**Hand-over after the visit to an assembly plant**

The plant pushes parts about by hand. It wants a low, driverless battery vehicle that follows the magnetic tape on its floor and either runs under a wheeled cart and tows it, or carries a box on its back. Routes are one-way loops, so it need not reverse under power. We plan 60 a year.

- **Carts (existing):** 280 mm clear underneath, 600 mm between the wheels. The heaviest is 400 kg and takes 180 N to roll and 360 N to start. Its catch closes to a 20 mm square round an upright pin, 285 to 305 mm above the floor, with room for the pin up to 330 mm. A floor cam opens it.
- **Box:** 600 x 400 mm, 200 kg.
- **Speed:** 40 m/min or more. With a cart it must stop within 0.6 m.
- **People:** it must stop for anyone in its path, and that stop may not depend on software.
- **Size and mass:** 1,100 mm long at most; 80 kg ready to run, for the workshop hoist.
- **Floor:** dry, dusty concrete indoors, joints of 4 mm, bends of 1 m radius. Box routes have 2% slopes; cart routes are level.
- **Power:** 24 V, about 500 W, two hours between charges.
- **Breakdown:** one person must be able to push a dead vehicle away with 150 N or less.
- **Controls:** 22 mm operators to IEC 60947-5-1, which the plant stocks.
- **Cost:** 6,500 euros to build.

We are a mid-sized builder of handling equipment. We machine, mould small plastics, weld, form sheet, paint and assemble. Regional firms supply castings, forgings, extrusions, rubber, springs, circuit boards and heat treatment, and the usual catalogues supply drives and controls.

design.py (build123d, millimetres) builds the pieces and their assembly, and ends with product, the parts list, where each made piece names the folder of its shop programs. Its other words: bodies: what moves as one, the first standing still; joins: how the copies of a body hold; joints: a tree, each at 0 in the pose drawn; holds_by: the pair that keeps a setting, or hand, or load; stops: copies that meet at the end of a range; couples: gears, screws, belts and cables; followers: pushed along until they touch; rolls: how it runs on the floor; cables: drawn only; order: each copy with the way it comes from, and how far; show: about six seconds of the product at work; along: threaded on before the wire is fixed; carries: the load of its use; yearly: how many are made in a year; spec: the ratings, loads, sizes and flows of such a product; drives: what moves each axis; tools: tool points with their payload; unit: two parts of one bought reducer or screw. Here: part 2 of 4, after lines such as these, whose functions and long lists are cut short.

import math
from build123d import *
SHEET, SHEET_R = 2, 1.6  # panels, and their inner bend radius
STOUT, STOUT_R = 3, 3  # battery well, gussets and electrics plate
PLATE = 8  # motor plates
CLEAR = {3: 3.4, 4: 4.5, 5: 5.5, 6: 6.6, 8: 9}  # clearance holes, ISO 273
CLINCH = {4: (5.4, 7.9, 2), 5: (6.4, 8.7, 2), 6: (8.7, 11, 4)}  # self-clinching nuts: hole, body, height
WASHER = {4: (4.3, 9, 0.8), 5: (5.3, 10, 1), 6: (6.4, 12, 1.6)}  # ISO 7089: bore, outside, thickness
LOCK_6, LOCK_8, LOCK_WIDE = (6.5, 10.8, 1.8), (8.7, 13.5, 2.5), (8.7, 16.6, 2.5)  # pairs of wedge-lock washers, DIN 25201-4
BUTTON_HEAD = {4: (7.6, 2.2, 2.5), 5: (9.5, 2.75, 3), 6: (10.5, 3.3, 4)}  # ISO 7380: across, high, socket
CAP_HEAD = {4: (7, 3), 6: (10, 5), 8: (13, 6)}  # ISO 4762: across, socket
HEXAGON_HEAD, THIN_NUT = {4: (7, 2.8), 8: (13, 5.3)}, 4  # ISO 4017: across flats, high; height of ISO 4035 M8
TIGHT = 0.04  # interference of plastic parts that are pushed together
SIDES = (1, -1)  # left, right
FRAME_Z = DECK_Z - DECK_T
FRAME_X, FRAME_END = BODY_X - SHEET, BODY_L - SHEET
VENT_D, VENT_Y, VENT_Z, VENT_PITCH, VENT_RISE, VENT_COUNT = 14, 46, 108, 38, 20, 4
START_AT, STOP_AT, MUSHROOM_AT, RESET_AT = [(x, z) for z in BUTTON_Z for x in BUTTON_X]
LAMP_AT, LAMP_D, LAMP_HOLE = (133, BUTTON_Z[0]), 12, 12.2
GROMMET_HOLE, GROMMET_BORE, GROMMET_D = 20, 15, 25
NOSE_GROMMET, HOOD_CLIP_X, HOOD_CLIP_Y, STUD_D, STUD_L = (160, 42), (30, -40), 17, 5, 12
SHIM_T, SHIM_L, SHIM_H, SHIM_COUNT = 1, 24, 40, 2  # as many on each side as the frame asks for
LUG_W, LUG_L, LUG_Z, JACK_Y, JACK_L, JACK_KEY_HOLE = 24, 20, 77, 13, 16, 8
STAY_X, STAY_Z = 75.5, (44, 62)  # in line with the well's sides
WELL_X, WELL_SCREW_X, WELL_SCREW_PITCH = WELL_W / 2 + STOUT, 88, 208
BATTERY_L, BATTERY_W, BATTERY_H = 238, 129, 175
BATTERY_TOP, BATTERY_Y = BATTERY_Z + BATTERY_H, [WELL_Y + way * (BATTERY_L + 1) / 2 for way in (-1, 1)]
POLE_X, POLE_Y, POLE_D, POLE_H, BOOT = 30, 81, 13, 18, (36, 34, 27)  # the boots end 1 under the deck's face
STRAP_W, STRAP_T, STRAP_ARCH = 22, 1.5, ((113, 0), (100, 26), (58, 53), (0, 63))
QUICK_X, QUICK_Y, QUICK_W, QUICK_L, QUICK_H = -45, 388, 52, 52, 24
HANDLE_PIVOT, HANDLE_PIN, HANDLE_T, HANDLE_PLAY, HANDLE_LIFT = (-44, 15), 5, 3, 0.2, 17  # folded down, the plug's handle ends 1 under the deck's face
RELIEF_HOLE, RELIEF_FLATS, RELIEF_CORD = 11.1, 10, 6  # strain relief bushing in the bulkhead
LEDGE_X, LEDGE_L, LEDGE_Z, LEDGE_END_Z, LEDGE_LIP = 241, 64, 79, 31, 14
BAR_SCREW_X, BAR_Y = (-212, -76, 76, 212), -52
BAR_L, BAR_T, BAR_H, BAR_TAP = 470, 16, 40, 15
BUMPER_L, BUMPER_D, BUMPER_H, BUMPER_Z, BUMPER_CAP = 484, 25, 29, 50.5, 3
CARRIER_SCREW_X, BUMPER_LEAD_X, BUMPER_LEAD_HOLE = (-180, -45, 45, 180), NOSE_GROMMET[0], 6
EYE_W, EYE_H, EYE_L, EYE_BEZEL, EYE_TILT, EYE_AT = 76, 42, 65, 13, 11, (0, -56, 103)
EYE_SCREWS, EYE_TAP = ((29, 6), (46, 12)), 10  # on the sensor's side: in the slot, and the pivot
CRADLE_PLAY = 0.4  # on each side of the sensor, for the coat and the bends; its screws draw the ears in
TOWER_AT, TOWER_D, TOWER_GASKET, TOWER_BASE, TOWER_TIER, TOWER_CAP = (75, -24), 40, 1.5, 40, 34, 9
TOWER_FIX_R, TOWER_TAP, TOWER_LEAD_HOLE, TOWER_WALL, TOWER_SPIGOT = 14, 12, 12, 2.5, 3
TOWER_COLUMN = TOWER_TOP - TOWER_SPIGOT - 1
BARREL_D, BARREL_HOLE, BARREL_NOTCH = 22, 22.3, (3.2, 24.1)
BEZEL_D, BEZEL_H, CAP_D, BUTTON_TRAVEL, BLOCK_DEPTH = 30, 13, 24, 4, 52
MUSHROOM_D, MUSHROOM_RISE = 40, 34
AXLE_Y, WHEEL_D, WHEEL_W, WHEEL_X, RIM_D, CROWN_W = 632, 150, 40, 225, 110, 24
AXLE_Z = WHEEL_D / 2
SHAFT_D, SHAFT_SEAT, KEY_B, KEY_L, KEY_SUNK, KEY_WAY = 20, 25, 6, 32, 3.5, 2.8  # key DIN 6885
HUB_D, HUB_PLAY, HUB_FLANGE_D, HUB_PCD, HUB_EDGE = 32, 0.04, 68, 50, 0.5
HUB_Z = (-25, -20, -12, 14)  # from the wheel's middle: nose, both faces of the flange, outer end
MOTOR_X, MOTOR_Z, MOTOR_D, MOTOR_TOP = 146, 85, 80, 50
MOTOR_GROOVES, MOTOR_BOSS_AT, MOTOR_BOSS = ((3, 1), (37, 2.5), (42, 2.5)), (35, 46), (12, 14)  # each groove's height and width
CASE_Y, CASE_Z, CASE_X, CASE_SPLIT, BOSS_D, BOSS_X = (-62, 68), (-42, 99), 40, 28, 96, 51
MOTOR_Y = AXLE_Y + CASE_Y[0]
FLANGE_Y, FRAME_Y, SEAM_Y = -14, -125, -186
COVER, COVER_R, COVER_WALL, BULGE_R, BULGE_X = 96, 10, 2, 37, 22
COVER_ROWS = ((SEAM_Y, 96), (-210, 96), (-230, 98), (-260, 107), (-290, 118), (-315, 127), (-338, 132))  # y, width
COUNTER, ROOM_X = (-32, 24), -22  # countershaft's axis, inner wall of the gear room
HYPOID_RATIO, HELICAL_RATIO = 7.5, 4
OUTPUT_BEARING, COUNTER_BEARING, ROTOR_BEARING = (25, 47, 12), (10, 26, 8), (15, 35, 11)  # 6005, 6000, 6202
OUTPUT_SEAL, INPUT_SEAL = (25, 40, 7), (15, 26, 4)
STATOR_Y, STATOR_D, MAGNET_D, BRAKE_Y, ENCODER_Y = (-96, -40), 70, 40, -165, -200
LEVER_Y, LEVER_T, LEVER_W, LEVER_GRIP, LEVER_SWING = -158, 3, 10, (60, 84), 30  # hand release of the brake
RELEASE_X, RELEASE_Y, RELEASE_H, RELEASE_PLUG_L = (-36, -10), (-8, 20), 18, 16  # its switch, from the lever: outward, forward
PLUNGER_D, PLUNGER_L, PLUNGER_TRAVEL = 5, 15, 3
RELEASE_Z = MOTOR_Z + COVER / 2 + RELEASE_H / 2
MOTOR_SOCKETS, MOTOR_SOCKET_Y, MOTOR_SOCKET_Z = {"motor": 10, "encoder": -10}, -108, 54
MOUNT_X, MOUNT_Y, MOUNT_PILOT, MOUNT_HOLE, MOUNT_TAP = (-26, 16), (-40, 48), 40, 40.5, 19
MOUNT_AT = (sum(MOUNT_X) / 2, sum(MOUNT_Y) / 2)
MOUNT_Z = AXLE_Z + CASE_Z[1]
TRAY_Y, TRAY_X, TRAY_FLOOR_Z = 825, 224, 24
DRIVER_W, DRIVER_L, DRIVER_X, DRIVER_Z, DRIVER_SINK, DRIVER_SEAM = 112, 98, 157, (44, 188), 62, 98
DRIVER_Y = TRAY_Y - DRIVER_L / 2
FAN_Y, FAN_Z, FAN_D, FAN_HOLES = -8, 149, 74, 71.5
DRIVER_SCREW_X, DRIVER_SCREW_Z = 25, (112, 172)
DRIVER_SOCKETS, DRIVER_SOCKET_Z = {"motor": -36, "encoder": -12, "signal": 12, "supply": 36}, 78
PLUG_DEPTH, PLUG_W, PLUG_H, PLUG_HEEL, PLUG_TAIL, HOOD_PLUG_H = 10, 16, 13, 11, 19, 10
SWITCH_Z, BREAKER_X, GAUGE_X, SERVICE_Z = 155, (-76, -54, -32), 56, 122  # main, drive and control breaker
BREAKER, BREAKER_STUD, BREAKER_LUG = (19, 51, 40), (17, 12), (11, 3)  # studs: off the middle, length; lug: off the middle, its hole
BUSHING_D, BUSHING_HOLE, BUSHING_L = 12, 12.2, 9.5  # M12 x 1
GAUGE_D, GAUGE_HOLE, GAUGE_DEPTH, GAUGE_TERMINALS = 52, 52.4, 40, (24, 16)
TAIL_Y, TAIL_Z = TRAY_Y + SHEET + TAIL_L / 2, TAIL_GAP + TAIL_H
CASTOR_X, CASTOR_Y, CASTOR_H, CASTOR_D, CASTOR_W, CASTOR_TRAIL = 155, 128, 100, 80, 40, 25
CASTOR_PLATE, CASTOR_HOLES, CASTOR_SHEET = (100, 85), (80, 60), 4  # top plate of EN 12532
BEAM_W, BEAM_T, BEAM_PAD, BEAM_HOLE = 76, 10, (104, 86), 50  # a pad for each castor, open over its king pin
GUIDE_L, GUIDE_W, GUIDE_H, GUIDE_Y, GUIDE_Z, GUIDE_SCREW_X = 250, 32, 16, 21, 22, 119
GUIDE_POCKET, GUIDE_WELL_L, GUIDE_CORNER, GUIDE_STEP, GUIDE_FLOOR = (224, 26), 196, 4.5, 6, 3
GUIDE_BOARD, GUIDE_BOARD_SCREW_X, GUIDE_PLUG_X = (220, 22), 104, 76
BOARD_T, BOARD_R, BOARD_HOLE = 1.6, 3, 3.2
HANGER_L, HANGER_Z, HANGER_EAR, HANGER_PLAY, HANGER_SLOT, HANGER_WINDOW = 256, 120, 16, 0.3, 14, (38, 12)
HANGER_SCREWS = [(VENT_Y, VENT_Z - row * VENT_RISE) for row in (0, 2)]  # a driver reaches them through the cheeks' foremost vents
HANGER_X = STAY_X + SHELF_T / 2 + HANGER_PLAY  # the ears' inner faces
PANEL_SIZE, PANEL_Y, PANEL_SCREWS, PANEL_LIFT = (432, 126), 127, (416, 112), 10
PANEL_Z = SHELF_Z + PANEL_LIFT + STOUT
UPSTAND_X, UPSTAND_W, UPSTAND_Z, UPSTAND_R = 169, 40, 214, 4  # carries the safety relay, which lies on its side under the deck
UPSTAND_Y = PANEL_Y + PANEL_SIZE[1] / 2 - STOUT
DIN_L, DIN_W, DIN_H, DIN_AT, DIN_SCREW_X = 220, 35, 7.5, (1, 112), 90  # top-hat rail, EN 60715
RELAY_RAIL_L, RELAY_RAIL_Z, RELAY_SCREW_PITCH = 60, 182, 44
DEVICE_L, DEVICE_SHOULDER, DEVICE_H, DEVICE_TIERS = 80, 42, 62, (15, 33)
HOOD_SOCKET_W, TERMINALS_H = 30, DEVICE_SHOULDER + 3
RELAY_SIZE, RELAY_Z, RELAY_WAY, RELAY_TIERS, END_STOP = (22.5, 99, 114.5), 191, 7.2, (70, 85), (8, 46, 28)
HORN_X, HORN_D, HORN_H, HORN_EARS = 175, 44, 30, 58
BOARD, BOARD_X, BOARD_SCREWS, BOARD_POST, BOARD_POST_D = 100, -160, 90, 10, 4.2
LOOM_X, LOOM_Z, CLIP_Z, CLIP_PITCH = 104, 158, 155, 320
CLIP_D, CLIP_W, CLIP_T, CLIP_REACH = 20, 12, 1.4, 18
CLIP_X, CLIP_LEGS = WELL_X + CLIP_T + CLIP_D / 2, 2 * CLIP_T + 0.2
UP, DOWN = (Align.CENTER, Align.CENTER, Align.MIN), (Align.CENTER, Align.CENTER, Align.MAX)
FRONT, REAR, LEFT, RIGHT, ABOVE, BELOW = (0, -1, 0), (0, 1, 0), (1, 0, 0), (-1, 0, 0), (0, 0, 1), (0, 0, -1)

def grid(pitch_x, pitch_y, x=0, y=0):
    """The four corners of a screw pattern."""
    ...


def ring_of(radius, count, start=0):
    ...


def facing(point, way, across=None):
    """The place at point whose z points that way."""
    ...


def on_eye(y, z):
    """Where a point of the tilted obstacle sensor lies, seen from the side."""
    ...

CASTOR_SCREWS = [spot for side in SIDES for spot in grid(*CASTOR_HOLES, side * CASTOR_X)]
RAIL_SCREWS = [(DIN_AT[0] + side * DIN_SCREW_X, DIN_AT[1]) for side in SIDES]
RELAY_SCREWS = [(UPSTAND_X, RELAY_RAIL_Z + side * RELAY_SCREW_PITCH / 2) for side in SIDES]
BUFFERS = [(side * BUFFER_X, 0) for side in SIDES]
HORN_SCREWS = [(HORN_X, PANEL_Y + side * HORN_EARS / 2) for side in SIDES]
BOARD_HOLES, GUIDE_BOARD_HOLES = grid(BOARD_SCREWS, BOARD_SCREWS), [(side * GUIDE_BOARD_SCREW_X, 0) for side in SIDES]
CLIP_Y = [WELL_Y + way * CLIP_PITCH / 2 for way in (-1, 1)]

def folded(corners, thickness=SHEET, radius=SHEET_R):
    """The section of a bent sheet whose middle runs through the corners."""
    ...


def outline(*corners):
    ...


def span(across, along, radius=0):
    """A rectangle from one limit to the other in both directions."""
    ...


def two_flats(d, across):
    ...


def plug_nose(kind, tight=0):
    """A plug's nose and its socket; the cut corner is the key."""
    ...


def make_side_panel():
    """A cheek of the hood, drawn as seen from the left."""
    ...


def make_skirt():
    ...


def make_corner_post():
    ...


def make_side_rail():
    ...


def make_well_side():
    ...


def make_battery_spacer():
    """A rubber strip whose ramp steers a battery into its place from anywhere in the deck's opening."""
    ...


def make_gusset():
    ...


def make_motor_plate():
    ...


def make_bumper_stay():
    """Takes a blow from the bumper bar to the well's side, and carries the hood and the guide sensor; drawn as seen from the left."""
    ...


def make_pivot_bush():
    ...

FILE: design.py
def make_wheel_key():
    with BuildPart() as key:
        with BuildSketch():
            SlotOverall(KEY_L, KEY_B)
        extrude(amount=KEY_B)
        chamfer(key.edges().group_by(Axis.Z)[0] + key.edges().group_by(Axis.Z)[-1], 0.3)
    return key.part


# Gearmotor: case and cover about the wheel's axis, the shafts along z, the motor along y


def case_body(start, end):
    with BuildPart() as body:
        with BuildSketch(Plane.YZ):
            add(span(CASE_Y, CASE_Z, 10))
        extrude(amount=CASE_X, both=True)
        fillet(body.edges().group_by(Axis.X)[0] + body.edges().group_by(Axis.X)[-1], 8)
        with Locations(facing((0, 0, 0), LEFT)):
            Cylinder(BOSS_D / 2, 2 * CASE_X)
        extrude(Plane.YZ.offset(start) * span((-BOSS_D, BOSS_D), (-BOSS_D, 2 * BOSS_D)), end - start, mode=Mode.INTERSECT)
    return body.part


def bearing_seats(x, way):
    """Both bearing seats of one wall, each with a relief behind its inner ring."""
    with BuildPart() as seats:
        for (y, z), (bore, outside, width) in (((0, 0), OUTPUT_BEARING), (COUNTER, COUNTER_BEARING)):
            with Locations(facing((x, y, z), way)):
                Cylinder(outside / 2, width, align=UP)
                Cylinder(outside / 2 - 3.5, width + 1, align=UP)
    return seats.part


def make_left_gear_case():
    with BuildPart() as case:
        add(case_body(-CASE_X, CASE_SPLIT))
        room = span((CASE_Y[0] + 4, CASE_Y[1] - 6), (CASE_Z[0] + 5, CASE_Z[1] - 24), 8)
        extrude(Plane.YZ.offset(ROOM_X) * room, CASE_SPLIT - ROOM_X, mode=Mode.SUBTRACT)
        add(bearing_seats(ROOM_X, RIGHT), mode=Mode.SUBTRACT)
        with Locations(facing((0, CASE_Y[0], MOTOR_Z - AXLE_Z), FRONT)):
            Hole(INPUT_SEAL[1] / 2, 5)
        with Locations((0, 0, CASE_Z[1])):
            with Locations(MOUNT_AT):
                Cylinder(MOUNT_PILOT / 2, 5, align=UP)
            chamfer(case.edges().sort_by(Axis.Z)[-1], 1)
            with Locations(*[(x, y) for x in MOUNT_X for y in MOUNT_Y]):
                Hole(8 / 2, MOUNT_TAP)
    return case.part


def make_left_gear_cover():
    with BuildPart() as cover:
        add(case_body(CASE_SPLIT, CASE_X))
        with Locations(facing((CASE_X, 0, 0), LEFT)):
            Cylinder(BOSS_D / 2, BOSS_X - CASE_X, align=UP)
        fillet(cover.edges().sort_by(Axis.X)[-1], 1.5)
        add(bearing_seats(CASE_SPLIT, LEFT), mode=Mode.SUBTRACT)
        with Locations(facing((0, 0, 0), LEFT)):
            Hole(OUTPUT_SEAL[1] / 2)
    return cover.part


def make_right_gear_case():
    with BuildPart() as case:
        mirror(make_left_gear_case(), Plane.YZ)
    return case.part


def make_right_gear_cover():
    with BuildPart() as cover:
        mirror(make_left_gear_cover(), Plane.YZ)
    return cover.part


SHOULDER, SHAFT_END = WHEEL_X - MOTOR_X + HUB_Z[0], WHEEL_X - MOTOR_X + HUB_Z[-1] - 1  # from the case's middle
KEY_AT = (SHOULDER + SHAFT_END) / 2
CENTRES = math.hypot(*COUNTER)
PINION_R = CENTRES / (HELICAL_RATIO + 1)


def make_output_shaft():
    seat, start, gear = SHAFT_SEAT / 2, ROOM_X - OUTPUT_BEARING[2], CENTRES - PINION_R - 0.2
    with BuildPart() as shaft:
        revolve(Plane.XZ * outline(
            (0, start), (seat, start), (seat, ROOM_X), (seat + 1.5, ROOM_X), (seat + 1.5, 10), (gear, 10), (gear, 24), (seat + 1.5, 24),
            (seat + 1.5, CASE_SPLIT), (seat, CASE_SPLIT), (seat, SHOULDER), (SHAFT_D / 2, SHOULDER), (SHAFT_D / 2, SHAFT_END), (0, SHAFT_END)))
        chamfer(shaft.edges().sort_by(Axis.Z)[-1], 0.5)
        with BuildSketch(Plane((SHAFT_D / 2, 0, KEY_AT), ABOVE, LEFT)):
            SlotOverall(KEY_L, KEY_B)
        extrude(amount=-KEY_SUNK, mode=Mode.SUBTRACT)
        with Locations((0, 0, SHAFT_END)):
            Hole(8 / 2, 20)
    return shaft.part


def make_countershaft():
    seat, width = COUNTER_BEARING[0] / 2, COUNTER_BEARING[2]
    with BuildPart() as shaft:  # the hypoid ring gear and the helical pinion, at their pitch surfaces
        revolve(Plane.XZ * outline(
            (0, ROOM_X - width), (seat, ROOM_X - width), (seat, ROOM_X), (seat + 1.5, ROOM_X), (seat + 1.5, -16), (25, -16), (25, -5.3), (16, -5.3),
            (15, -9), (seat + 1.5, -9), (seat + 1.5, 9), (PINION_R, 9), (PINION_R, 25), (seat + 1.5, 25), (seat + 1.5, CASE_SPLIT),
            (seat, CASE_SPLIT), (seat, CASE_SPLIT + width), (0, CASE_SPLIT + width)))
    return shaft.part


def make_ring(bore, outside, width):
    """A washer, a disc or a bearing's ring, standing on z = 0."""
    with BuildPart() as ring:
        Cylinder(outside / 2, width, align=UP)
        Hole(bore / 2)
    return ring.part


def make_shaft_seal(bore, outside, width):
    """A lip seal, open toward the oil at +z; the lip is drawn free, and the shaft spreads it."""
    r, room = bore / 2, (outside - bore) / 2
    section = ((0.22, 0), (1, 0), (1, 1), (0.74, 1), (0.74, 0.28), (0.3, 0.28), (0.3, 0.95), (0.2, 0.95), (-0.12, 0.76), (-0.12, 0.68), (0.2, 0.28))
    with BuildPart() as seal:
        revolve(Plane.XZ * outline(*[(r + across * room, along * width) for across, along in section]))
    return seal.part


def make_inner_ring(bore, outside, width):
    return make_ring(bore, bore + 0.32 * (outside - bore), width)


def make_outer_ring(bore, outside, width):
    return make_ring(bore + 0.32 * (outside - bore) + 0.2, outside, width)


def motor_shoulders():
    """What squares off the upper half of the motor."""
    with BuildSketch() as section:
        add(span((-MOTOR_D / 2, MOTOR_D / 2), (0, MOTOR_TOP)))
        fillet(section.vertices().group_by(Axis.Y)[-1], 5)
        Circle(MOTOR_D / 2 - 2, mode=Mode.SUBTRACT)
    return section.sketch


def make_motor_flange():
    seat, width = ROTOR_BEARING[1] / 2, ROTOR_BEARING[2]
    with BuildPart() as flange:
        revolve(outline(
            (13, 0), (MOTOR_D / 2, 0), (MOTOR_D / 2, FLANGE_Y), (STATOR_D / 2, FLANGE_Y), (STATOR_D / 2, FLANGE_Y - 4), (STATOR_D / 2 - 3, FLANGE_Y - 4),
            (STATOR_D / 2 - 3, FLANGE_Y), (seat, FLANGE_Y), (seat, FLANGE_Y + width), (13, FLANGE_Y + width)), Axis.Y)
        extrude(Plane.XZ * motor_shoulders(), -FLANGE_Y, dir=FRONT)
    return flange.part


def make_motor_frame():
    seat, shield = ROTOR_BEARING[1] / 2, FRAME_Y + 2
    with BuildSketch() as hollows:
        add(span((5 - MOTOR_D / 2, MOTOR_D / 2 - 5), (20, MOTOR_TOP - 6), 3))
        Circle(MOTOR_D / 2, mode=Mode.SUBTRACT)
    with BuildPart() as frame:
        revolve(outline(
            (13, FRAME_Y), (MOTOR_D / 2, FRAME_Y), (MOTOR_D / 2, FLANGE_Y), (STATOR_D / 2, FLANGE_Y), (STATOR_D / 2, shield + ROTOR_BEARING[2]),
            (seat, shield + ROTOR_BEARING[2]), (seat, shield), (13, shield)), Axis.Y)
        with BuildSketch(Plane.XZ.offset(-FLANGE_Y)):
            add(motor_shoulders())
            add(hollows.sketch, mode=Mode.SUBTRACT)
        extrude(amount=FLANGE_Y - FRAME_Y)
        with BuildSketch(Plane.XZ.offset(-FLANGE_Y)):  # grooves between the cooling ribs; a band on each side stays plain
            with PolarLocations(MOTOR_D / 2, 17, 190, 170):
                Rectangle(6, 3.5)
            for z, width in MOTOR_GROOVES:
                with Locations(*[(side * MOTOR_D / 2, z) for side in SIDES]):
                    Rectangle(2 * width, width)
            with Locations((0, MOTOR_TOP)):
                with GridLocations(7, 0, 10, 1):
                    Rectangle(3.5, 6)
        extrude(amount=FLANGE_Y - FRAME_Y - 4, mode=Mode.SUBTRACT)
        with Locations(*[facing((side * MOTOR_BOSS_AT[0], FRAME_Y, MOTOR_BOSS_AT[1]), REAR) for side in SIDES]):
            Cylinder(MOTOR_BOSS[0] / 2, MOTOR_BOSS[1], align=UP)  # bosses for the cover's screws
        terminal_box = span((-21, 21), (MOTOR_SOCKET_Y - 14, MOTOR_SOCKET_Y + 14), 3)
        extrude(Plane.XY.offset(MOTOR_SOCKET_Z) * terminal_box, STATOR_D / 2 + 1 - MOTOR_SOCKET_Z)
        for kind, x in MOTOR_SOCKETS.items():
            extrude(facing((x, MOTOR_SOCKET_Y, MOTOR_SOCKET_Z), ABOVE, REAR) * plug_nose(kind), -PLUG_DEPTH, dir=ABOVE, mode=Mode.SUBTRACT)
    return frame.part


def make_stator():
    with BuildPart() as stator:
        with BuildSketch(Plane.XZ.offset(-STATOR_Y[1])):
            Circle(STATOR_D / 2)
            Circle(MAGNET_D / 2 + 0.5, mode=Mode.SUBTRACT)
            with PolarLocations(MAGNET_D / 2, 12):
                Rectangle(5, 2.5, mode=Mode.SUBTRACT)  # slot mouths
        extrude(amount=STATOR_Y[1] - STATOR_Y[0])
        revolve(span((MAGNET_D / 2 + 3, STATOR_D / 2 - 3), (STATOR_Y[0] - 11, STATOR_Y[1] + 11), 4), Axis.Y)  # windings
    return stator.part


def make_rotor():
    seat, back = ROTOR_BEARING[0] / 2, FRAME_Y + 2 + ROTOR_BEARING[2]
    with BuildPart() as rotor:  # shaft, magnets and the hypoid pinion
        revolve(outline(
            (0, ENCODER_Y + 6), (seat, ENCODER_Y + 6), (seat, back), (seat + 2, back), (seat + 2, STATOR_Y[0]), (MAGNET_D / 2, STATOR_Y[0]),
            (MAGNET_D / 2, STATOR_Y[1]), (seat + 2, STATOR_Y[1]), (seat + 2, FLANGE_Y), (seat, FLANGE_Y), (seat, 4), (5, 4), (5, 20), (0, 20)), Axis.Y)
    return rotor.part


def make_brake():
    with BuildPart() as brake:  # friction plate, armature and magnet, with the disc's room between them
        revolve(span((10, 36), (BRAKE_Y, FRAME_Y)), Axis.Y)
        revolve(span((10, 31), (FRAME_Y - 10.4, FRAME_Y - 4)), Axis.Y, mode=Mode.SUBTRACT)
        revolve(span((34, 36), (FRAME_Y - 17, FRAME_Y - 16)), Axis.Y, mode=Mode.SUBTRACT)
    return brake.part


def make_brake_lever():
    """The hand release: pulled outward, its ring cams the armature off the disc and stays in a detent"""
    with BuildPart() as lever:
        with BuildSketch(Plane.XZ.offset(-LEVER_Y)):
            Circle(40)
            Rectangle(LEVER_W, LEVER_GRIP[0], align=(Align.CENTER, Align.MIN))
            Circle(36.1, mode=Mode.SUBTRACT)
        extrude(amount=LEVER_T / 2, both=True)
        extrude(Plane.XZ.offset(-LEVER_Y) * span((-7, 7), LEVER_GRIP, 4), 8, both=True)
    return lever.part


def make_release_switch():
    """On the brake's cover, inboard of the lever; x points outward through the plunger, z forward."""
    with BuildPart() as switch:
        extrude(Plane.XY.offset(RELEASE_Y[0]) * span(RELEASE_X, (-RELEASE_H / 2, RELEASE_H / 2), 1), RELEASE_Y[1] - RELEASE_Y[0])
        with Locations(facing((RELEASE_X[1], 0, 0), LEFT)):
            Hole(PLUNGER_D / 2 + 0.05, PLUNGER_L - PLUNGER_TRAVEL)
        extrude(Pos(sum(RELEASE_X) / 2, 0, RELEASE_Y[1]) * plug_nose("release"), PLUG_DEPTH, dir=BELOW, mode=Mode.SUBTRACT)
    return switch.part


def make_release_plunger():
    """Held in by the lever while the brake is set; its spring opens both contacts in the lever's first 2 degrees."""
    with BuildPart() as plunger:
        with Locations(facing((-LEVER_W / 2, 0, 0), RIGHT)):
            Cylinder(PLUNGER_D / 2, PLUNGER_L, align=UP)
        fillet(plunger.edges().sort_by(Axis.X)[-1], 1.5)
    return plunger.part


def make_encoder():
    with BuildPart() as encoder:
        revolve(outline((0, ENCODER_Y), (24, ENCODER_Y), (24, BRAKE_Y), (8, BRAKE_Y), (8, BRAKE_Y - 14), (21, BRAKE_Y - 14), (21, ENCODER_Y + 4), (0, ENCODER_Y + 4)), Axis.Y)
    return encoder.part


def cover_section(inset):
    with BuildSketch() as section:
        RectangleRounded(COVER - 2 * inset, COVER - 2 * inset, COVER_R - inset)
        with GridLocations(2 * BULGE_X, 0, 2, 1):
            Circle(BULGE_R - inset)
    return section.sketch


def make_brake_cover():
    length = FRAME_Y - SEAM_Y
    with BuildPart() as cover:
        extrude(Plane.XZ.offset(-FRAME_Y) * cover_section(0), length - 1.2, dir=FRONT)
        extrude(Plane.XZ.offset(-FRAME_Y) * cover_section(1), length, dir=FRONT)  # the seam to the end cover
        extrude(Plane.XZ.offset(COVER_WALL - FRAME_Y) * cover_section(COVER_WALL), length, dir=FRONT, mode=Mode.SUBTRACT)
        with Locations(facing((0, 0, 0), REAR)):
            Hole(36.5)
        with BuildSketch(Plane.XY.offset(COVER / 2)):  # for the release lever
            with Locations((0, LEVER_Y)):
                SlotOverall(COVER * math.tan(math.radians(LEVER_SWING)) + 2 * LEVER_W - 4, LEVER_T + 2)
        extrude(amount=-COVER_WALL, mode=Mode.SUBTRACT)
    return cover.part


def end_cover_body(inset):
    """A box that flares forward and swallows the round bulge of each side."""
    rows = [*COVER_ROWS[:-1], (COVER_ROWS[-1][0] + inset, COVER_ROWS[-1][1])]
    with BuildPart() as body:
        for y, width in rows:
            with BuildSketch(Plane.XZ.offset(-y)):
                RectangleRounded(width - 2 * inset, COVER - 2 * inset, COVER_R - inset)
        loft()
        for side in SIDES:
            for y, x in ((SEAM_Y, BULGE_X), (rows[-2][0] - 10, BULGE_X + 3.5)):
                with BuildSketch(Plane.XZ.offset(-y)):
                    with Locations((side * x, 0)):
                        Circle(BULGE_R - inset)
            loft()
    return body.part


def make_end_cover():
    with BuildPart() as cover:
        add(end_cover_body(0))
        add(end_cover_body(COVER_WALL), mode=Mode.SUBTRACT)
    return cover.part


# Motor drivers, with the fan to +x


def make_driver_case():
    with BuildPart() as case:
        with BuildSketch(Plane.XY.offset(DRIVER_SINK)):
            RectangleRounded(DRIVER_W, DRIVER_L, 2)
        extrude(amount=DRIVER_Z[1] - DRIVER_SINK)
        with BuildSketch(Plane.XY.offset(DRIVER_SEAM), Plane.XY.offset(DRIVER_SEAM + 5)):  # seams of the lid
            Rectangle(DRIVER_W + 2, DRIVER_L + 2)
            Rectangle(DRIVER_W - 3, DRIVER_L - 3, mode=Mode.SUBTRACT)
        extrude(amount=1.5, mode=Mode.SUBTRACT)
        with Locations(facing((DRIVER_W / 2, FAN_Y, FAN_Z), LEFT)):
            Hole(FAN_D / 2, 25)
        with Locations(*[facing((way * DRIVER_SCREW_X, end * DRIVER_L / 2, z), (0, end, 0)) for way in SIDES for end in SIDES for z in DRIVER_SCREW_Z]):
            Hole(5 / 2, 11)
        for kind, y in DRIVER_SOCKETS.items():
            extrude(facing((-DRIVER_W / 2, y, DRIVER_SOCKET_Z), RIGHT) * plug_nose(kind), PLUG_DEPTH, dir=LEFT, mode=Mode.SUBTRACT)
    return case.part


def make_driver_sink():
    with BuildPart() as sink:
        with Locations((0, 0, DRIVER_Z[0])):
            Box(DRIVER_W, DRIVER_L, DRIVER_SINK - DRIVER_Z[0], align=UP)
            with GridLocations(10, 0, 11, 1):
                Box(7, DRIVER_L, 14, align=UP, mode=Mode.SUBTRACT)
    return sink.part


def make_driver_fan():
    with BuildPart() as fan:
        with Locations((0, 0, -25)):
            Cylinder(FAN_D / 2, 24.5, align=UP)
        with Locations((0, 0, -0.5)):
            Hole(FAN_D / 2 - 1.5, 22)
        with Locations((0, 0, -3)):
            Cylinder(14, 20, align=DOWN)
        with PolarLocations(23, 7):
            with Locations(Location((0, 0, -11), (35, 0, 0))):
                Box(21, 16, 1.5)
    return fan.part


def make_fan_guard():
    wire = 1.6
    with BuildPart() as guard:
        with BuildSketch():
            for radius in range(36, 6, -7):
                Circle(radius + wire / 2)
                Circle(radius - wire / 2, mode=Mode.SUBTRACT)
            for turn in (45, -45):
                Rectangle(FAN_HOLES * math.sqrt(2), wire, rotation=turn)
        extrude(amount=wire)
        with GridLocations(FAN_HOLES, FAN_HOLES, 2, 2):  # eyes, under the heads of the fan's screws
            Cylinder(3.2, 2 * wire, align=UP)
    return guard.part


def angled_plug(kind):
    """Its lead leaves toward +x."""
    with BuildPart() as plug:
        extrude(span((-PLUG_HEEL, PLUG_TAIL), (-PLUG_W / 2, PLUG_W / 2), 2), PLUG_H)
        extrude(plug_nose(kind, TIGHT), PLUG_DEPTH - 1, dir=BELOW)
    return plug.part


def make_supply_plug():
    return angled_plug("supply")


def make_signal_plug():
    return angled_plug("signal")


def make_motor_plug():
    return angled_plug("motor")


def make_encoder_plug():
    return angled_plug("encoder")


def make_release_plug():
    with BuildPart() as plug:
        with BuildSketch():
            RectangleRounded(PLUG_W, PLUG_W, 2)
        extrude(amount=RELEASE_PLUG_L)
        extrude(plug_nose("release", TIGHT), PLUG_DEPTH - 1, dir=BELOW)
    return plug.part


# Batteries


def strap_anchors(play=0):
    """The strap's two toggles, which lie under slots in the battery's lid."""
    with BuildPart() as anchors:
        with Locations(*[(0, end * (STRAP_ARCH[0][0] - STRAP_T / 2), 0) for end in SIDES]):
            Box(STRAP_W + play, STRAP_T + play, 6, align=DOWN)
            with Locations((0, 0, -6)):
                Box(STRAP_W + 12 + play, STRAP_T + play, 6 + play)
    return anchors.part


def make_battery():
    with BuildPart() as battery:
        with BuildSketch():
            RectangleRounded(BATTERY_W, BATTERY_L, 5)
        extrude(amount=BATTERY_H)
        chamfer(battery.edges().group_by(Axis.Z)[0] + battery.edges().group_by(Axis.Z)[-1], 1.5)
        with Locations((0, 0, BATTERY_H)):
            with Locations(*[(POLE_X, end * POLE_Y) for end in SIDES]):
                Cylinder(POLE_D / 2, POLE_H, align=UP)
            with Locations((-30, 0)):
                with GridLocations(0, 36, 1, 6):  # sunk cell plugs
                    Hole(9, 1)
            add(strap_anchors(0.2), mode=Mode.SUBTRACT)
    return battery.part


def make_battery_strap():
    arch = [*[(-y, z) for y, z in STRAP_ARCH], *STRAP_ARCH[-2::-1]]
    under = [(y - STRAP_T * y / STRAP_ARCH[0][0], z - STRAP_T * z / STRAP_ARCH[-1][1]) for y, z in arch]
    with BuildPart() as strap:
        with BuildSketch(Plane.YZ):
            with BuildLine():
                Spline(*arch)
                Spline(*under)
                Line(arch[0], under[0])
                Line(arch[-1], under[-1])
            make_face()
        extrude(amount=STRAP_W / 2, both=True)
        add(strap_anchors())
    return strap.part


def make_pole_clamp():
    with BuildPart() as clamp:
        Box(*BOOT, align=UP)
        fillet(clamp.edges().filter_by(Axis.Z) + clamp.edges().group_by(Axis.Z)[-1], 5)
        Cylinder(POLE_D / 2, POLE_H + 1, align=UP, mode=Mode.SUBTRACT)
    return clamp.part


def make_battery_plug():
    with BuildPart() as plug:
        extrude(span((-QUICK_W / 2, QUICK_W / 2), (0, QUICK_L)), QUICK_H)
        fillet(plug.edges().filter_by(lambda edge: edge.center().Z > 1), 3)
        with Locations(*[facing((way * 13, 0, QUICK_H / 2), FRONT) for way in SIDES]):
            Hole(7, 25)
    return plug.part


def make_vehicle_plug():
    with BuildPart() as plug:
        extrude(span((-QUICK_W / 2, QUICK_W / 2), (-QUICK_L, 0)), QUICK_H)
        fillet(plug.edges().filter_by(lambda edge: edge.center().Z > 1), 3)
        with Locations(*[facing((way * 13, 0, QUICK_H / 2), REAR) for way in SIDES]):
            Cylinder(7, 24, align=UP)
        with Locations(facing((0, *HANDLE_PIVOT), LEFT)):
            Cylinder(HANDLE_PIN / 2, QUICK_W + 2 * HANDLE_T)
    return plug.part


def make_plug_handle():
    """The pull handle, about its hinge; it stays raised by friction, and a load on the deck folds it down over both halves."""
    length, under, half, nose = QUICK_L - HANDLE_PIVOT[0], QUICK_H - HANDLE_PIVOT[1], QUICK_W / 2 + HANDLE_PLAY, 7
    top = under + HANDLE_T
    with BuildPart() as handle:
        side = outline((-nose, -nose), (3 * nose, -top), (length, -top), (length, top), (0, top), (-nose, nose))
        extrude(Plane.YZ * side, QUICK_W / 2 + HANDLE_T, both=True)
        fillet(handle.edges().group_by(Axis.Z)[-1].filter_by(Axis.Y), 2)
        Box(2 * half, 3 * length, 2 * under, mode=Mode.SUBTRACT)
        Box(2 * half, 3 * length, 2 * top, align=DOWN, mode=Mode.SUBTRACT)
        Box(2 * half, 2 * nose, 3 * top, align=(Align.CENTER, Align.MAX, Align.CENTER), mode=Mode.SUBTRACT)
        with Locations(facing((0, 0, 0), LEFT)):
            Hole(HANDLE_PIN / 2)
    return handle.part


# Safety edge; y = 0 is the bumper's back


def carrier_section():
    back = BAR_Y - BAR_T / 2 + LEDGE_L
    half = [(back, 12), (0, 12), (0, 5), (-3, 5), (-3, 8), (-6, 8)]
    return outline(*half, *[(y, -z) for y, z in half[::-1]])


def bumper_section():
    with BuildSketch() as section:
        add(span((-BUMPER_D, 0), (-BUMPER_H / 2, BUMPER_H / 2)))
        fillet(section.vertices().group_by(Axis.X)[0], 5)
    return section.sketch


def make_bumper_carrier():
    with BuildPart() as carrier:
        extrude(Plane.YZ * carrier_section(), BAR_L / 2, both=True)
        with Locations(*[facing((x, 0, 0), REAR) for x in (*CARRIER_SCREW_X, BUMPER_LEAD_X)]):
            Hole(4 / 2)
    return carrier.part


def make_bumper():
    with BuildPart() as bumper:
        with BuildSketch(Plane.YZ):
            add(bumper_section())
            add(carrier_section(), mode=Mode.SUBTRACT)
            add(span((3 - BUMPER_D, -9), (3 - BUMPER_H / 2, BUMPER_H / 2 - 3), 3), mode=Mode.SUBTRACT)
        extrude(amount=BUMPER_L / 2 - BUMPER_CAP, both=True)
        with Locations(facing((BUMPER_LEAD_X, 0, 0), REAR)):
            Hole(4 / 2, 10)
    return bumper.part


def make_bumper_strip():
    with BuildPart() as strip:
        extrude(Plane.YZ * span((-13, -9), (-7, 7), 1), BAR_L / 2, both=True)
    return strip.part


def make_bumper_cap():
    with BuildPart() as cap:
        extrude(bumper_section(), BUMPER_CAP)
        fillet(cap.edges().group_by(Axis.Z)[-1], 1.5)
        with Locations((-BUMPER_D / 2, 0, BUMPER_CAP)):
            Hole(1.5, 1)  # dimple
    return cap.part


# Obstacle sensor, from the lower edge of its face


def make_obstacle_sensor():
    with BuildPart() as case:
        with BuildSketch(Plane.XZ.offset(-EYE_BEZEL)):
            add(span((-EYE_W / 2, EYE_W / 2), (0, EYE_H), 1.5))
        extrude(amount=EYE_BEZEL - EYE_L)
        with Locations((0, EYE_BEZEL + 15, EYE_H)):
            Box(EYE_W, 0.8, 1, mode=Mode.SUBTRACT)  # seam of the lid over the adjusters
        with Locations(*[facing((side * EYE_W / 2, y, z), (side, 0, 0)) for side in SIDES for y, z in EYE_SCREWS]):
            Hole(4 / 2, EYE_TAP)
    return case.part


def make_sensor_window():
    with BuildPart() as window:
        with BuildSketch(Plane.XZ):
            add(span((-EYE_W / 2, EYE_W / 2), (0, EYE_H), 1.5))
        extrude(amount=-EYE_BEZEL)
        chamfer(window.edges().group_by(Axis.Y)[0], 1)
        with BuildSketch(Plane.XZ):  # lenses: senders below, receivers above
            for across, up in (((-34, -19), (5, 18)), ((-12, 3), (5, 18)), ((14, 31), (5, 18)), ((-34, -19), (23, 37)), ((-14, -3), (28, 38)), ((1, 34), (28, 38))):
                add(span(across, up, 1))
        extrude(amount=-0.8, mode=Mode.SUBTRACT)
    return window.part


# Tower light, from the ledge's top


def make_tower_gasket():
    with BuildPart() as gasket:
        Cylinder(TOWER_D / 2 + 1.5, TOWER_GASKET, align=UP)
        Hole(TOWER_LEAD_HOLE / 2)
        with PolarLocations(TOWER_FIX_R, 3):
            Hole(CLEAR[3] / 2)
    return gasket.part


def make_tower_base():
    r, bore, collar = TOWER_D / 2, TOWER_D / 2 - TOWER_WALL, TOWER_BASE + TOWER_SPIGOT
    with BuildPart() as base:  # the column inside the lenses carries the LEDs
        revolve(Plane.XZ * outline(
            (0, TOWER_GASKET), (r, TOWER_GASKET), (r, 6), (r - 0.6, 6.4), (r, 6.8), (r, TOWER_BASE), (bore, TOWER_BASE), (bore, collar),
            (8, collar), (8, TOWER_COLUMN), (0, TOWER_COLUMN)))
        with Locations((0, 0, TOWER_BASE + TOWER_TIER)):
            Cylinder(bore, 2 * TOWER_SPIGOT)  # shades one tier from the other and centres both lenses
        with Locations((0, 0, TOWER_COLUMN), *[facing((x, y, TOWER_GASKET), BELOW) for x, y in ring_of(TOWER_FIX_R, 3)]):
            Hole(3 / 2, TOWER_TAP)
    return base.part


def make_tower_lens():
    r, ribs = TOWER_D / 2, 8
    step = TOWER_TIER / ribs
    with BuildPart() as lens:
        flank = [point for k in range(ribs) for point in ((r - 0.7, k * step), (r, (k + 0.3) * step), (r, (k + 0.7) * step))]
        revolve(Plane.XZ * outline((r - TOWER_WALL, 0), *flank, (r - 0.7, TOWER_TIER), (r - TOWER_WALL, TOWER_TIER)))
    return lens.part


def make_tower_cap():
    with BuildPart() as cap:
        with BuildSketch(Plane.XZ) as section:
            add(outline((0, 0), (TOWER_D / 2, 0), (TOWER_D / 2, TOWER_CAP - 1.5), (0, TOWER_CAP)))
            fillet(section.vertices().group_by(Axis.X)[-1].sort_by(Axis.Y)[-1], 3)
        revolve()
        Cylinder(TOWER_D / 2 - TOWER_WALL, TOWER_SPIGOT, align=DOWN)
        with Locations((0, 0, TOWER_CAP)):
            CounterBoreHole(CLEAR[3] / 2, 4, 3)
    return cap.part


# Buttons and lamp; z points out of the panel


def make_barrel():
    with BuildPart() as barrel:
        Cone(BEZEL_D / 2, BEZEL_D / 2 - 0.7, BEZEL_H, align=UP)
        fillet(barrel.edges().sort_by(Axis.Z)[-1], 0.8)
        Cylinder(BARREL_D / 2, 18, align=DOWN)
        with Locations((0, 0, BEZEL_H)):
            Hole(CAP_D / 2 + 0.15, BEZEL_H - 2)
        with Locations((0, -BARREL_D / 2)):
            Box(3, 2.4, 1.6, align=DOWN)  # key for the notch in the panel
    return barrel.part


def make_button_cap():
    with BuildPart() as cap:
        with Locations((0, 0, BEZEL_H)):
            Cylinder(CAP_D / 2, BEZEL_H - 2 - BUTTON_TRAVEL, align=DOWN)
        fillet(cap.edges().sort_by(Axis.Z)[-1], 0.8)
    return cap.part


def make_mushroom():
    r, rim = MUSHROOM_D / 2, MUSHROOM_RISE - 10
    with BuildPart() as head:
        with BuildSketch(Plane.XZ):
            with BuildLine():
                Polyline((0, MUSHROOM_RISE), (0, 2 + BUTTON_TRAVEL), (CAP_D / 2, 2 + BUTTON_TRAVEL), (CAP_D / 2, rim), (r, rim), (r, rim + 3))
                ThreePointArc((r, rim + 3), (r / 2, MUSHROOM_RISE - 1.6), (0, MUSHROOM_RISE))
            make_face()
        revolve()
        with BuildSketch(Plane.XY.offset(MUSHROOM_RISE - 2)):  # arrows that show the way to turn
            for start in (0, 120, 240):
                SlotArc(Edge.make_circle(r / 2.3, Plane.XY, start, start + 80), 1.4)
        extrude(amount=2, mode=Mode.SUBTRACT)
    return head.part


def make_switch_knob():
    with BuildPart() as knob:
        with Locations((0, 0, 2)):
            Cylinder(CAP_D / 2, BEZEL_H - 2, align=UP)
            Box(6, CAP_D - 2, 2 * BEZEL_H, align=UP)
        fillet(knob.edges().group_by(Axis.Z)[-1], 2)
    return knob.part


def make_ring_nut(thread=BARREL_D):
    with BuildPart() as nut:
        with BuildSketch(Plane.XY.offset(-SHEET)):
            Circle(thread / 2 + 3)
            with PolarLocations(thread / 2 + 3, 12):
                Circle(1, mode=Mode.SUBTRACT)  # grips for the ring spanner
            Circle(thread / 2, mode=Mode.SUBTRACT)
        extrude(amount=-5)
    return nut.part

def make_contact_block(count=1):
    with BuildPart() as block:
        with BuildSketch(Plane.XY.offset(-14)):
            RectangleRounded(40, 30, 2)  # collar that clips on the barrel
        extrude(amount=-10)
        with Locations((0, 0, -14)):
            Hole(BARREL_D / 2, 4)
        with Locations((0, 0, -BLOCK_DEPTH)):
            with GridLocations(0, 10, 1, count):
                Box(38, 9.6, BLOCK_DEPTH - 24, align=UP)
            with GridLocations(28, 10, 2, count):
                Cylinder(3.3, 3, mode=Mode.SUBTRACT)  # terminal screws
    return block.part


def make_lamp_body():
    with BuildPart() as body:
        Cylinder(LAMP_D / 2 + 1.2, 5, align=UP)
        Cylinder(LAMP_D / 2, 24, align=DOWN)
        with Locations((0, 0, 5)):
            Hole(LAMP_D / 2, 3)  # seat of the lens
    return body.part


def make_lamp_lens():
    with BuildPart() as lens:
        with Locations((0, 0, 2)):
            Cylinder((LAMP_D + TIGHT) / 2, 8, align=UP)
        fillet(lens.edges().sort_by(Axis.Z)[-1], 1)
    return lens.part


# Guide sensor and electrics


def make_guide_case():
    with BuildPart() as case:
        Box(GUIDE_L, GUIDE_W, GUIDE_H, align=UP)
        for length, floor in ((GUIDE_POCKET[0], GUIDE_STEP), (GUIDE_WELL_L, GUIDE_FLOOR)):
            with BuildSketch(Plane.XY.offset(floor)):
                RectangleRounded(length, GUIDE_POCKET[1], GUIDE_CORNER)
            extrude(amount=GUIDE_H, mode=Mode.SUBTRACT)
        for x, size in ((GUIDE_BOARD_SCREW_X, 3), (GUIDE_SCREW_X, 4)):
            with GridLocations(2 * x, 0, 2, 1):
                Hole(size / 2)
    return case.part


def make_guide_bracket():
    """The case's lid, with an ear on each bumper stay."""
    with BuildPart() as bracket:
        lid, ear, start = GUIDE_Z + GUIDE_H, HANGER_X + SHEET / 2, VENT_Y - HANGER_EAR / 2
        section = folded([(-ear, HANGER_Z), (-ear, lid + SHEET / 2), (ear, lid + SHEET / 2), (ear, HANGER_Z)], radius=SHEET)
        extrude(Plane.XZ.offset(-VENT_Y) * section, HANGER_EAR / 2, both=True)
        fillet(bracket.edges().filter_by(Axis.X).group_by(Axis.Z)[-1], 5)
        with BuildSketch(Plane.XY.offset(lid)):
            add(span((-HANGER_L / 2, HANGER_L / 2), (GUIDE_Y - GUIDE_W / 2, start - SHEET), 2))
            add(span((2 * SHEET - HANGER_X, HANGER_X - 2 * SHEET), (GUIDE_Y, VENT_Y)))  # leaves a relief beside each bend
            with Locations(*[(side * GUIDE_SCREW_X, GUIDE_Y) for side in SIDES]):
                Circle(CLEAR[4] / 2, mode=Mode.SUBTRACT)
            with Locations((GUIDE_PLUG_X, GUIDE_Y)):
                RectangleRounded(*HANGER_WINDOW, 2, mode=Mode.SUBTRACT)
        extrude(amount=SHEET)
        with BuildSketch(Plane.YZ):  # slots set the sensor's height
            with Locations(*HANGER_SCREWS):
                SlotOverall(HANGER_SLOT, CLEAR[5], rotation=90)
        extrude(amount=HANGER_L, both=True, mode=Mode.SUBTRACT)
    return bracket.part


def bare_board(size, holes):
    with BuildPart() as board:
        with BuildSketch():
            RectangleRounded(*size, BOARD_R)
            with Locations(*holes):
                Circle(BOARD_HOLE / 2, mode=Mode.SUBTRACT)
        extrude(amount=BOARD_T)
    return board.part


def make_guide_board():
    return bare_board(GUIDE_BOARD, GUIDE_BOARD_HOLES)


def make_control_board():
    return bare_board((BOARD, BOARD), BOARD_HOLES)


def make_electrics_plate():
    with BuildPart() as plate:
        root, mid = UPSTAND_Y - UPSTAND_R - STOUT, UPSTAND_Y + STOUT / 2
        with BuildSketch():
            with Locations((0, PANEL_Y)):
                RectangleRounded(*PANEL_SIZE, 4)
            with Locations((UPSTAND_X, root)):  # leaves a relief on both sides of the upstand
                Rectangle(UPSTAND_W + 2 * STOUT, PANEL_SIZE[1], align=(Align.CENTER, Align.MIN), mode=Mode.SUBTRACT)
            for spots, hole in ((grid(*PANEL_SCREWS, 0, PANEL_Y), CLEAR[4]), (RAIL_SCREWS + HORN_SCREWS, CLINCH[4][0]), (grid(BOARD_SCREWS, BOARD_SCREWS, BOARD_X, PANEL_Y), BOARD_POST_D)):
                with Locations(*spots):
                    Circle(hole / 2, mode=Mode.SUBTRACT)
        extrude(amount=-STOUT)
        upstand = folded([(root, -STOUT / 2), (mid, -STOUT / 2), (mid, UPSTAND_Z - PANEL_Z)], STOUT, UPSTAND_R)
        extrude(Plane.YZ.offset(UPSTAND_X) * upstand, UPSTAND_W / 2, both=True)
        fillet(plate.edges().filter_by(Axis.Y).group_by(Axis.Z)[-1], 4)
        with Locations(*[facing((x, UPSTAND_Y, z - PANEL_Z), FRONT) for x, z in RELAY_SCREWS]):
            Hole(CLINCH[4][0] / 2, STOUT)
    return plate.part


def top_hat_rail(length, screw_pitch):
    with BuildPart() as rail:
        half = [(DIN_W / 2, DIN_H - 0.5), (13, DIN_H - 0.5), (13, 0.5)]
        extrude(Plane.YZ * folded([*half, *[(-y, z) for y, z in half[::-1]]], 1, 0.8), length / 2, both=True)
        with GridLocations(screw_pitch, 0, 2, 1):
            Hole(CLEAR[4] / 2)
    return rail.part


def make_mounting_rail():
    return top_hat_rail(DIN_L, 2 * DIN_SCREW_X)


def make_relay_rail():
    return top_hat_rail(RELAY_RAIL_L, RELAY_SCREW_PITCH)


def rail_device(width, ways, height=DEVICE_H, length=DEVICE_L, shoulder=DEVICE_SHOULDER, tiers=DEVICE_TIERS):
    """A housing that snaps on the top-hat rail, with two tiers of terminals at each end."""
    with BuildPart() as device:
        half = [(DIN_W / 2, 0), (DIN_W / 2, -1), (DIN_W / 2 - 0.6, -1), (DIN_W / 2 + 1, -4), (length / 2, -4), (length / 2, shoulder), (22.5, shoulder), (22.5, height)]
        extrude(Plane.YZ * outline(*half, *[(-y, z) for y, z in half[::-1]]), width / 2, both=True)
        for x in ways:
            with Locations(*[(x, end * length / 2, z) for end in SIDES for z in tiers]):
                Box(6.5, 3, 7, mode=Mode.SUBTRACT)  # wire entries
            with Locations(*[(x, end * (length / 2 - 8), shoulder) for end in SIDES]):
                Hole(2.8, 3)  # terminal screws
    return device.part


def make_terminal_block():
    return rail_device(24, [-8, 0, 8], TERMINALS_H)


def make_contactor():
    return rail_device(45, [-12, 0, 12])


def make_converter():
    return rail_device(36, [-10, 0, 10])


def make_safety_relay():
    width, length, height = RELAY_SIZE
    return rail_device(width, [-RELAY_WAY, 0, RELAY_WAY], height, length, RELAY_TIERS[1] + 9, RELAY_TIERS)


def make_end_stop():
    width, length, height = END_STOP
    return rail_device(width, [], height, length, height / 2)


def make_hood_socket():
    with BuildPart() as socket:
        add(rail_device(HOOD_SOCKET_W, [-10, 0, 10], TERMINALS_H))
        extrude(Plane.XY.offset(TERMINALS_H) * plug_nose("hood"), PLUG_DEPTH, dir=BELOW, mode=Mode.SUBTRACT)
    return socket.part


def make_hood_plug():
    with BuildPart() as plug:
        with BuildSketch():
            RectangleRounded(HOOD_SOCKET_W, 22, 1)
        extrude(amount=HOOD_PLUG_H)
        extrude(plug_nose("hood", TIGHT), PLUG_DEPTH - 1, dir=BELOW)
    return plug.part


# Service panel; z points out of it


def make_breaker():
    with BuildPart() as breaker:
        with Locations((0, 0, -SHEET)):
            Box(*BREAKER, align=DOWN)
            Cylinder(BUSHING_D / 2, BUSHING_L, align=UP)
            with Locations((0, -BREAKER_LUG[0])):
                Cylinder(BREAKER_LUG[1] / 2 - 0.15, SHEET - 0.4, align=UP)  # keeps it from turning
            with Locations(*[(0, way * BREAKER_STUD[0], -BREAKER[2]) for way in SIDES]):
                Cylinder(5 / 2, BREAKER_STUD[1], align=DOWN)
        with Locations(Location((0, 0, BUSHING_L - SHEET - 1), (-12, 0, 0))):
            Cone(1.8, 2.5, 14, align=UP)  # toggle
    return breaker.part


def make_panel_nut():
    with BuildPart() as nut:
        with BuildSketch():
            RegularPolygon(14 / 2, 6, major_radius=False, rotation=30)
            Circle(BUSHING_D / 2, mode=Mode.SUBTRACT)
        extrude(amount=2.5)
    return nut.part


def make_service_socket():
    with BuildPart() as socket:
        with Locations((0, 0, -SHEET)):
            Cylinder(BUSHING_D / 2, 2 * BUSHING_L)
            Cylinder(7.5, 2, align=DOWN)
        with Locations((0, 0, BUSHING_L - SHEET)):
            Hole(4.8, 8.5)
        with Locations(*[(x, y, -SHEET) for x, y in [(0, 0), *ring_of(2.7, 5, 126)]]):
            Cylinder(0.45, BUSHING_L - 2, align=UP)
    return socket.part


def make_battery_gauge():
    with BuildPart() as gauge:
        Cylinder(GAUGE_D / 2 + 3, 5, align=UP)
        fillet(gauge.edges().sort_by(Axis.Z)[-1], 2)
        Cylinder(GAUGE_D / 2, GAUGE_DEPTH, align=DOWN)
        with Locations((0, 0, 5)):
            with GridLocations(3.6, 0, 10, 1):
                Box(2.6, 8, 1, mode=Mode.SUBTRACT)  # the ten bars
        with Locations(*[(x, y, -GAUGE_DEPTH) for x, y in [*grid(*GAUGE_TERMINALS), (0, -GAUGE_TERMINALS[1] / 2)]]):
            Box(6.3, 0.8, 8, align=DOWN)  # above, plus and minus; below, the cut-out and both sides of the warning contact
    return gauge.part


def make_horn():
    with BuildPart() as horn:
        with BuildSketch():
            SlotCenterToCenter(HORN_EARS, 12, rotation=90)
            with GridLocations(0, HORN_EARS, 1, 2):
                Circle(CLEAR[4] / 2, mode=Mode.SUBTRACT)
        extrude(amount=2)
        Cylinder(HORN_D / 2, HORN_H, align=UP)
        fillet(horn.edges().sort_by(Axis.Z)[-1], 3)
        with Locations((0, 0, HORN_H)):
            Hole(5, 8)
    return horn.part


# Standard parts


def make_button_screw(d, length):
    across, high, socket = BUTTON_HEAD[d]
    with BuildPart() as screw:
        with BuildSketch(Plane.XZ):
            with BuildLine():
                Polyline((0.21 * across, high), (0, high), (0, -length), (d / 2 - 0.5, -length), (d / 2, 0.5 - length), (d / 2, 0), (across / 2, 0), (across / 2, 0.15 * high))
                ThreePointArc((across / 2, 0.15 * high), (0.38 * across, 0.68 * high), (0.21 * across, high))
            make_face()
        revolve()
        with BuildSketch(Plane.XY.offset(high)):
            RegularPolygon(socket / 2, 6, major_radius=False)
        extrude(amount=-0.6 * high, mode=Mode.SUBTRACT)
    return screw.part


def make_cap_screw(d, length):
    across, socket = CAP_HEAD[d]
    with BuildPart() as screw:
        Cylinder(across / 2, d, align=UP)
        Cylinder(d / 2, length, align=DOWN)
        rims = screw.edges().filter_by(GeomType.CIRCLE).sort_by(Axis.Z)
        chamfer([rims[0], rims[-1]], d / 12)
        with BuildSketch(Plane.XY.offset(d)):
            RegularPolygon(socket / 2, 6, major_radius=False)
        extrude(amount=-0.55 * d, mode=Mode.SUBTRACT)
    return screw.part


def make_hexagon_screw(d, length):
    across, high = HEXAGON_HEAD[d]
    with BuildPart() as screw:
        with BuildSketch():
            RegularPolygon(across / 2, 6, major_radius=False)
        extrude(amount=high)
        Cylinder(d / 2, length, align=DOWN)
        chamfer(screw.edges().sort_by(Axis.Z)[0], 0.5)
    return screw.part


def make_thrust_nut():
    with BuildPart() as nut:
        with BuildSketch():
            RegularPolygon(HEXAGON_HEAD[8][0] / 2, 6, major_radius=False)
            Circle(8 / 2, mode=Mode.SUBTRACT)
        extrude(amount=THIN_NUT)
    return nut.part


def make_jack_screw():
    with BuildPart() as screw:
        Cylinder(8 / 2, JACK_L, align=DOWN)
        chamfer(screw.edges().sort_by(Axis.Z)[0], 0.6)
        with BuildSketch():
            RegularPolygon(4 / 2, 6, major_radius=False)
        extrude(amount=-5, mode=Mode.SUBTRACT)
    return screw.part


def make_pan_screw(length):
    with BuildPart() as screw:
        Cylinder(5.6 / 2, 2.4, align=UP)
        fillet(screw.edges().sort_by(Axis.Z)[-1], 1.2)
        with Locations((0, 0, 2.4), Location((0, 0, 2.4), (0, 0, 90))):
            Box(3, 0.7, 2, mode=Mode.SUBTRACT)
        Cylinder(3 / 2, length, align=DOWN)
    return screw.part


def make_clinch_nut(d):
    hole, body, high = CLINCH[d]
    with BuildPart() as nut:
        Cylinder(body / 2, high, align=UP)
        Cylinder(hole / 2, 0.9, align=DOWN)
        Hole(d / 2)
    return nut.part


def make_clinch_stud():
    with BuildPart() as stud:
        Cylinder(STUD_D / 2, STUD_L, align=UP)
        chamfer(stud.edges().sort_by(Axis.Z)[-1], 0.6)
    return stud.part


def make_stud_nut():
    with BuildPart() as nut:
        with BuildSketch():
            RegularPolygon(8 / 2, 6, major_radius=False)
        extrude(amount=4.7)
        with Locations((0, 0, 4.7)):
            Cone(3.75, 3.2, 1.5, align=UP)  # collar of the nylon insert
        Hole(STUD_D / 2)
    return nut.part


def make_plate_standoff():
    with BuildPart() as standoff:
        with BuildSketch():
            RegularPolygon(7 / 2, 6, major_radius=False, rotation=30)
        extrude(amount=PANEL_LIFT)
        Cylinder(4 / 2, 8, align=DOWN)
        with Locations((0, 0, PANEL_LIFT)):
            Hole(4 / 2, 8)
    return standoff.part


def make_grommet():
    with BuildPart() as grommet:
        with Locations((0, 0, 1), (0, 0, -SHEET - 1)):
            Cylinder(GROMMET_D / 2, 2)
        fillet(grommet.edges().filter_by(GeomType.CIRCLE), 0.8)
        Cylinder(GROMMET_HOLE / 2, SHEET, align=DOWN)
        Hole(GROMMET_BORE / 2)
        fillet(grommet.edges().filter_by(GeomType.CIRCLE).filter_by(lambda rim: math.isclose(rim.radius, GROMMET_BORE / 2)), 0.4)
    return grommet.part


def make_strain_relief():
    neck, tail, head = 2.5, 9, 6
    with BuildPart() as bushing:
        Cylinder(RELIEF_HOLE / 2 - 0.1, neck, align=DOWN)
        with Locations((0, 0, -tail)):
            Cone(RELIEF_HOLE / 2 - 0.9, RELIEF_HOLE / 2 + 0.5, tail - neck, align=UP)  # snaps behind the panel
        Box(2 * RELIEF_HOLE, RELIEF_FLATS - 0.2, 2 * tail, mode=Mode.INTERSECT)
        extrude(two_flats(RELIEF_HOLE + 3, RELIEF_FLATS + 2.4), head, dir=ABOVE)
        fillet(bushing.edges().group_by(Axis.Z)[-1], 0.8)
        Hole(RELIEF_CORD / 2)
        Box(2 * RELIEF_HOLE, 0.3, tail, align=DOWN, mode=Mode.SUBTRACT)  # split between the halves
    return bushing.part


def make_cable_clip():
    with BuildPart() as clip:
        with BuildSketch(Plane.XZ):
            add(span((0, CLIP_REACH + CLIP_W / 2), (0, CLIP_LEGS)))
            with Locations((0, CLIP_D / 2 + CLIP_T)):
                Circle(CLIP_D / 2 + CLIP_T)
                Circle(CLIP_D / 2, mode=Mode.SUBTRACT)
        extrude(amount=CLIP_W / 2, both=True)
        with Locations((CLIP_REACH, 0)):
            Hole(5.3 / 2)
    return clip.part


# Places that the assembly and the product share
WHEELS = [facing((side * WHEEL_X, AXLE_Y, AXLE_Z), (side, 0, 0)) for side in SIDES]
OUTPUTS = [facing((side * MOTOR_X, AXLE_Y, AXLE_Z), (side, 0, 0)) for side in SIDES]
COUNTERS = [Pos(0, *COUNTER) * place for place in OUTPUTS]
MOTORS = [Pos(side * MOTOR_X, MOTOR_Y, MOTOR_Z) for side in SIDES]
RELEASES = [facing((side * MOTOR_X, MOTOR_Y + LEVER_Y, RELEASE_Z), FRONT, (side, 0, 0)) for side in SIDES]
DRIVERS = [Location((side * DRIVER_X, DRIVER_Y, 0), (0, 0, 90 - 90 * side)) for side in SIDES]
CASTORS = [Pos(side * CASTOR_X, CASTOR_Y, CASTOR_H) for side in SIDES]
TRAILING = [place * Rot(0, 0, -90) for place in CASTORS]
BUTTONS = [facing((x, 0, z), FRONT) for x, z in (START_AT, STOP_AT, RESET_AT, MUSHROOM_AT)]
SWITCH, GAUGE, SERVICE, *BREAKERS = (
    facing((x, TRAY_Y + SHEET, z), REAR, RIGHT) for x, z in ((0, SWITCH_Z), (GAUGE_X, SWITCH_Z), (0, SERVICE_Z), *[(x, SWITCH_Z) for x in BREAKER_X]))
TAILS = [Location((side * DRIVER_X, TAIL_Y, TAIL_Z), (0, 0, 90 - 90 * side)) for side in SIDES]
HANDLE_AT = (QUICK_X, QUICK_Y + HANDLE_PIVOT[0], BATTERY_TOP + HANDLE_PIVOT[1])
LAMP = facing((LAMP_AT[0], 0, LAMP_AT[1]), FRONT)
EYE = Location(EYE_AT, (-EYE_TILT, 0, 0))
TOWER = Pos(*TOWER_AT, LEDGE_Z)
EDGE = Pos(0, -LEDGE_L, BUMPER_Z)
DIN_Z, RELAY_Y = PANEL_Z + DIN_H, UPSTAND_Y - DIN_H
POLES_Y = [y + end * POLE_Y for y in BATTERY_Y for end in (-1, 1)]  # each battery has its minus in front

if __name__ == "__main__":
    post, rail, well_side, gusset, motor_plate = make_corner_post(), make_side_rail(), make_well_side(), make_gusset(), make_motor_plate()
    side_panel, skirt, stay, spacer, bush = make_side_panel(), make_skirt(), make_bumper_stay(), make_battery_spacer(), make_pivot_bush()
    breaker, terminals, end_stop = make_breaker(), make_terminal_block(), make_end_stop()
    barrel, ring_nut, block, cap, lens, grommet, clip = make_barrel(), make_ring_nut(), make_contact_block(), make_button_cap(), make_tower_lens(), make_grommet(), make_cable_clip()
    m4x8, m5x8, m5x10, m6x12, m6x16, m6x20 = (make_button_screw(*size) for size in ((4, 8), (5, 8), (5, 10), (6, 12), (6, 16), (6, 20)))
    m3x6, pole_clamp = make_pan_screw(6), make_pole_clamp()
    m4x12, m4x25, m8x16, m8x20, m8x25 = (make_cap_screw(*size) for size in ((4, 12), (4, 25), (8, 16), (8, 20), (8, 25)))
    washer4, washer5, lock_6, lock_8, lock_wide = (make_ring(*size) for size in (WASHER[4], WASHER[5], LOCK_6, LOCK_8, LOCK_WIDE))
    nut4, nut5, nut6 = (make_clinch_nut(d) for d in (4, 5, 6))
    output_seats = [place * Pos(0, 0, z) for place in OUTPUTS for z in (ROOM_X - OUTPUT_BEARING[2], CASE_SPLIT)]
    counter_seats = [place * Pos(0, 0, z) for place in COUNTERS for z in (ROOM_X - COUNTER_BEARING[2], CASE_SPLIT)]
    rotor_seats = [place * facing((0, y, 0), REAR) for place in MOTORS for y in (FRAME_Y + 2, FLANGE_Y)]
    fans = [place * facing((DRIVER_W / 2, FAN_Y, FAN_Z), LEFT) for place in DRIVERS]
    mounts = [Pos(side * (MOTOR_X + x), AXLE_Y + y, MOUNT_Z + PLATE) for side in SIDES for x in MOUNT_X for y in MOUNT_Y]
    clips = [facing((side * WELL_X, y, CLIP_Z), (side, 0, 0), BELOW) for side in SIDES for y in CLIP_Y]
    hood_clips = [facing((x, HOOD_CLIP_Y, FRAME_Z - SHEET), BELOW, REAR) for x in HOOD_CLIP_X]
    castor_screws = [facing((x, CASTOR_Y + y, CASTOR_H - CASTOR_SHEET), BELOW) for x, y in CASTOR_SCREWS]
    hub_screws = [place * facing((x, y, HUB_Z[1]), BELOW) for place in WHEELS for x, y in ring_of(HUB_PCD / 2, 4, 45)]
    poles = [Pos(POLE_X, y, BATTERY_TOP) for y in POLES_Y]
    eye_screws = [facing((side * (EYE_W / 2 + CRADLE_PLAY + SHEET), *on_eye(*spot)), (side, 0, 0)) for side in SIDES for spot in EYE_SCREWS]
    hangers = [facing((side * (HANGER_X + SHEET), y, z), (side, 0, 0)) for side in SIDES for y, z in HANGER_SCREWS]
    shims = [facing((side * (FRAME_X - (k + 0.5) * SHIM_T), 0, 0), LEFT, REAR) for k in range(SHIM_COUNT) for side in SIDES]
    thrusts = [facing((side * STAY_X, BAR_Y + BAR_T / 2, BUMPER_Z), REAR) for side in SIDES]
    buffers = [Pos(x, CASTOR_Y + y, CASTOR_H + BEAM_T) for x, y in BUFFERS]
    on_driver = {kind: [place * facing((-DRIVER_W / 2, y, DRIVER_SOCKET_Z), RIGHT) for place in DRIVERS] for kind, y in DRIVER_SOCKETS.items()}
    on_motor = {kind: [place * facing((x, MOTOR_SOCKET_Y, MOTOR_SOCKET_Z), ABOVE, REAR) for place in MOTORS] for kind, x in MOTOR_SOCKETS.items()}

    def each(piece, places):
        return [place * piece for place in places]

    def spots(points, z, way=ABOVE):
        return [facing((x, y, z), way) for x, y in points]
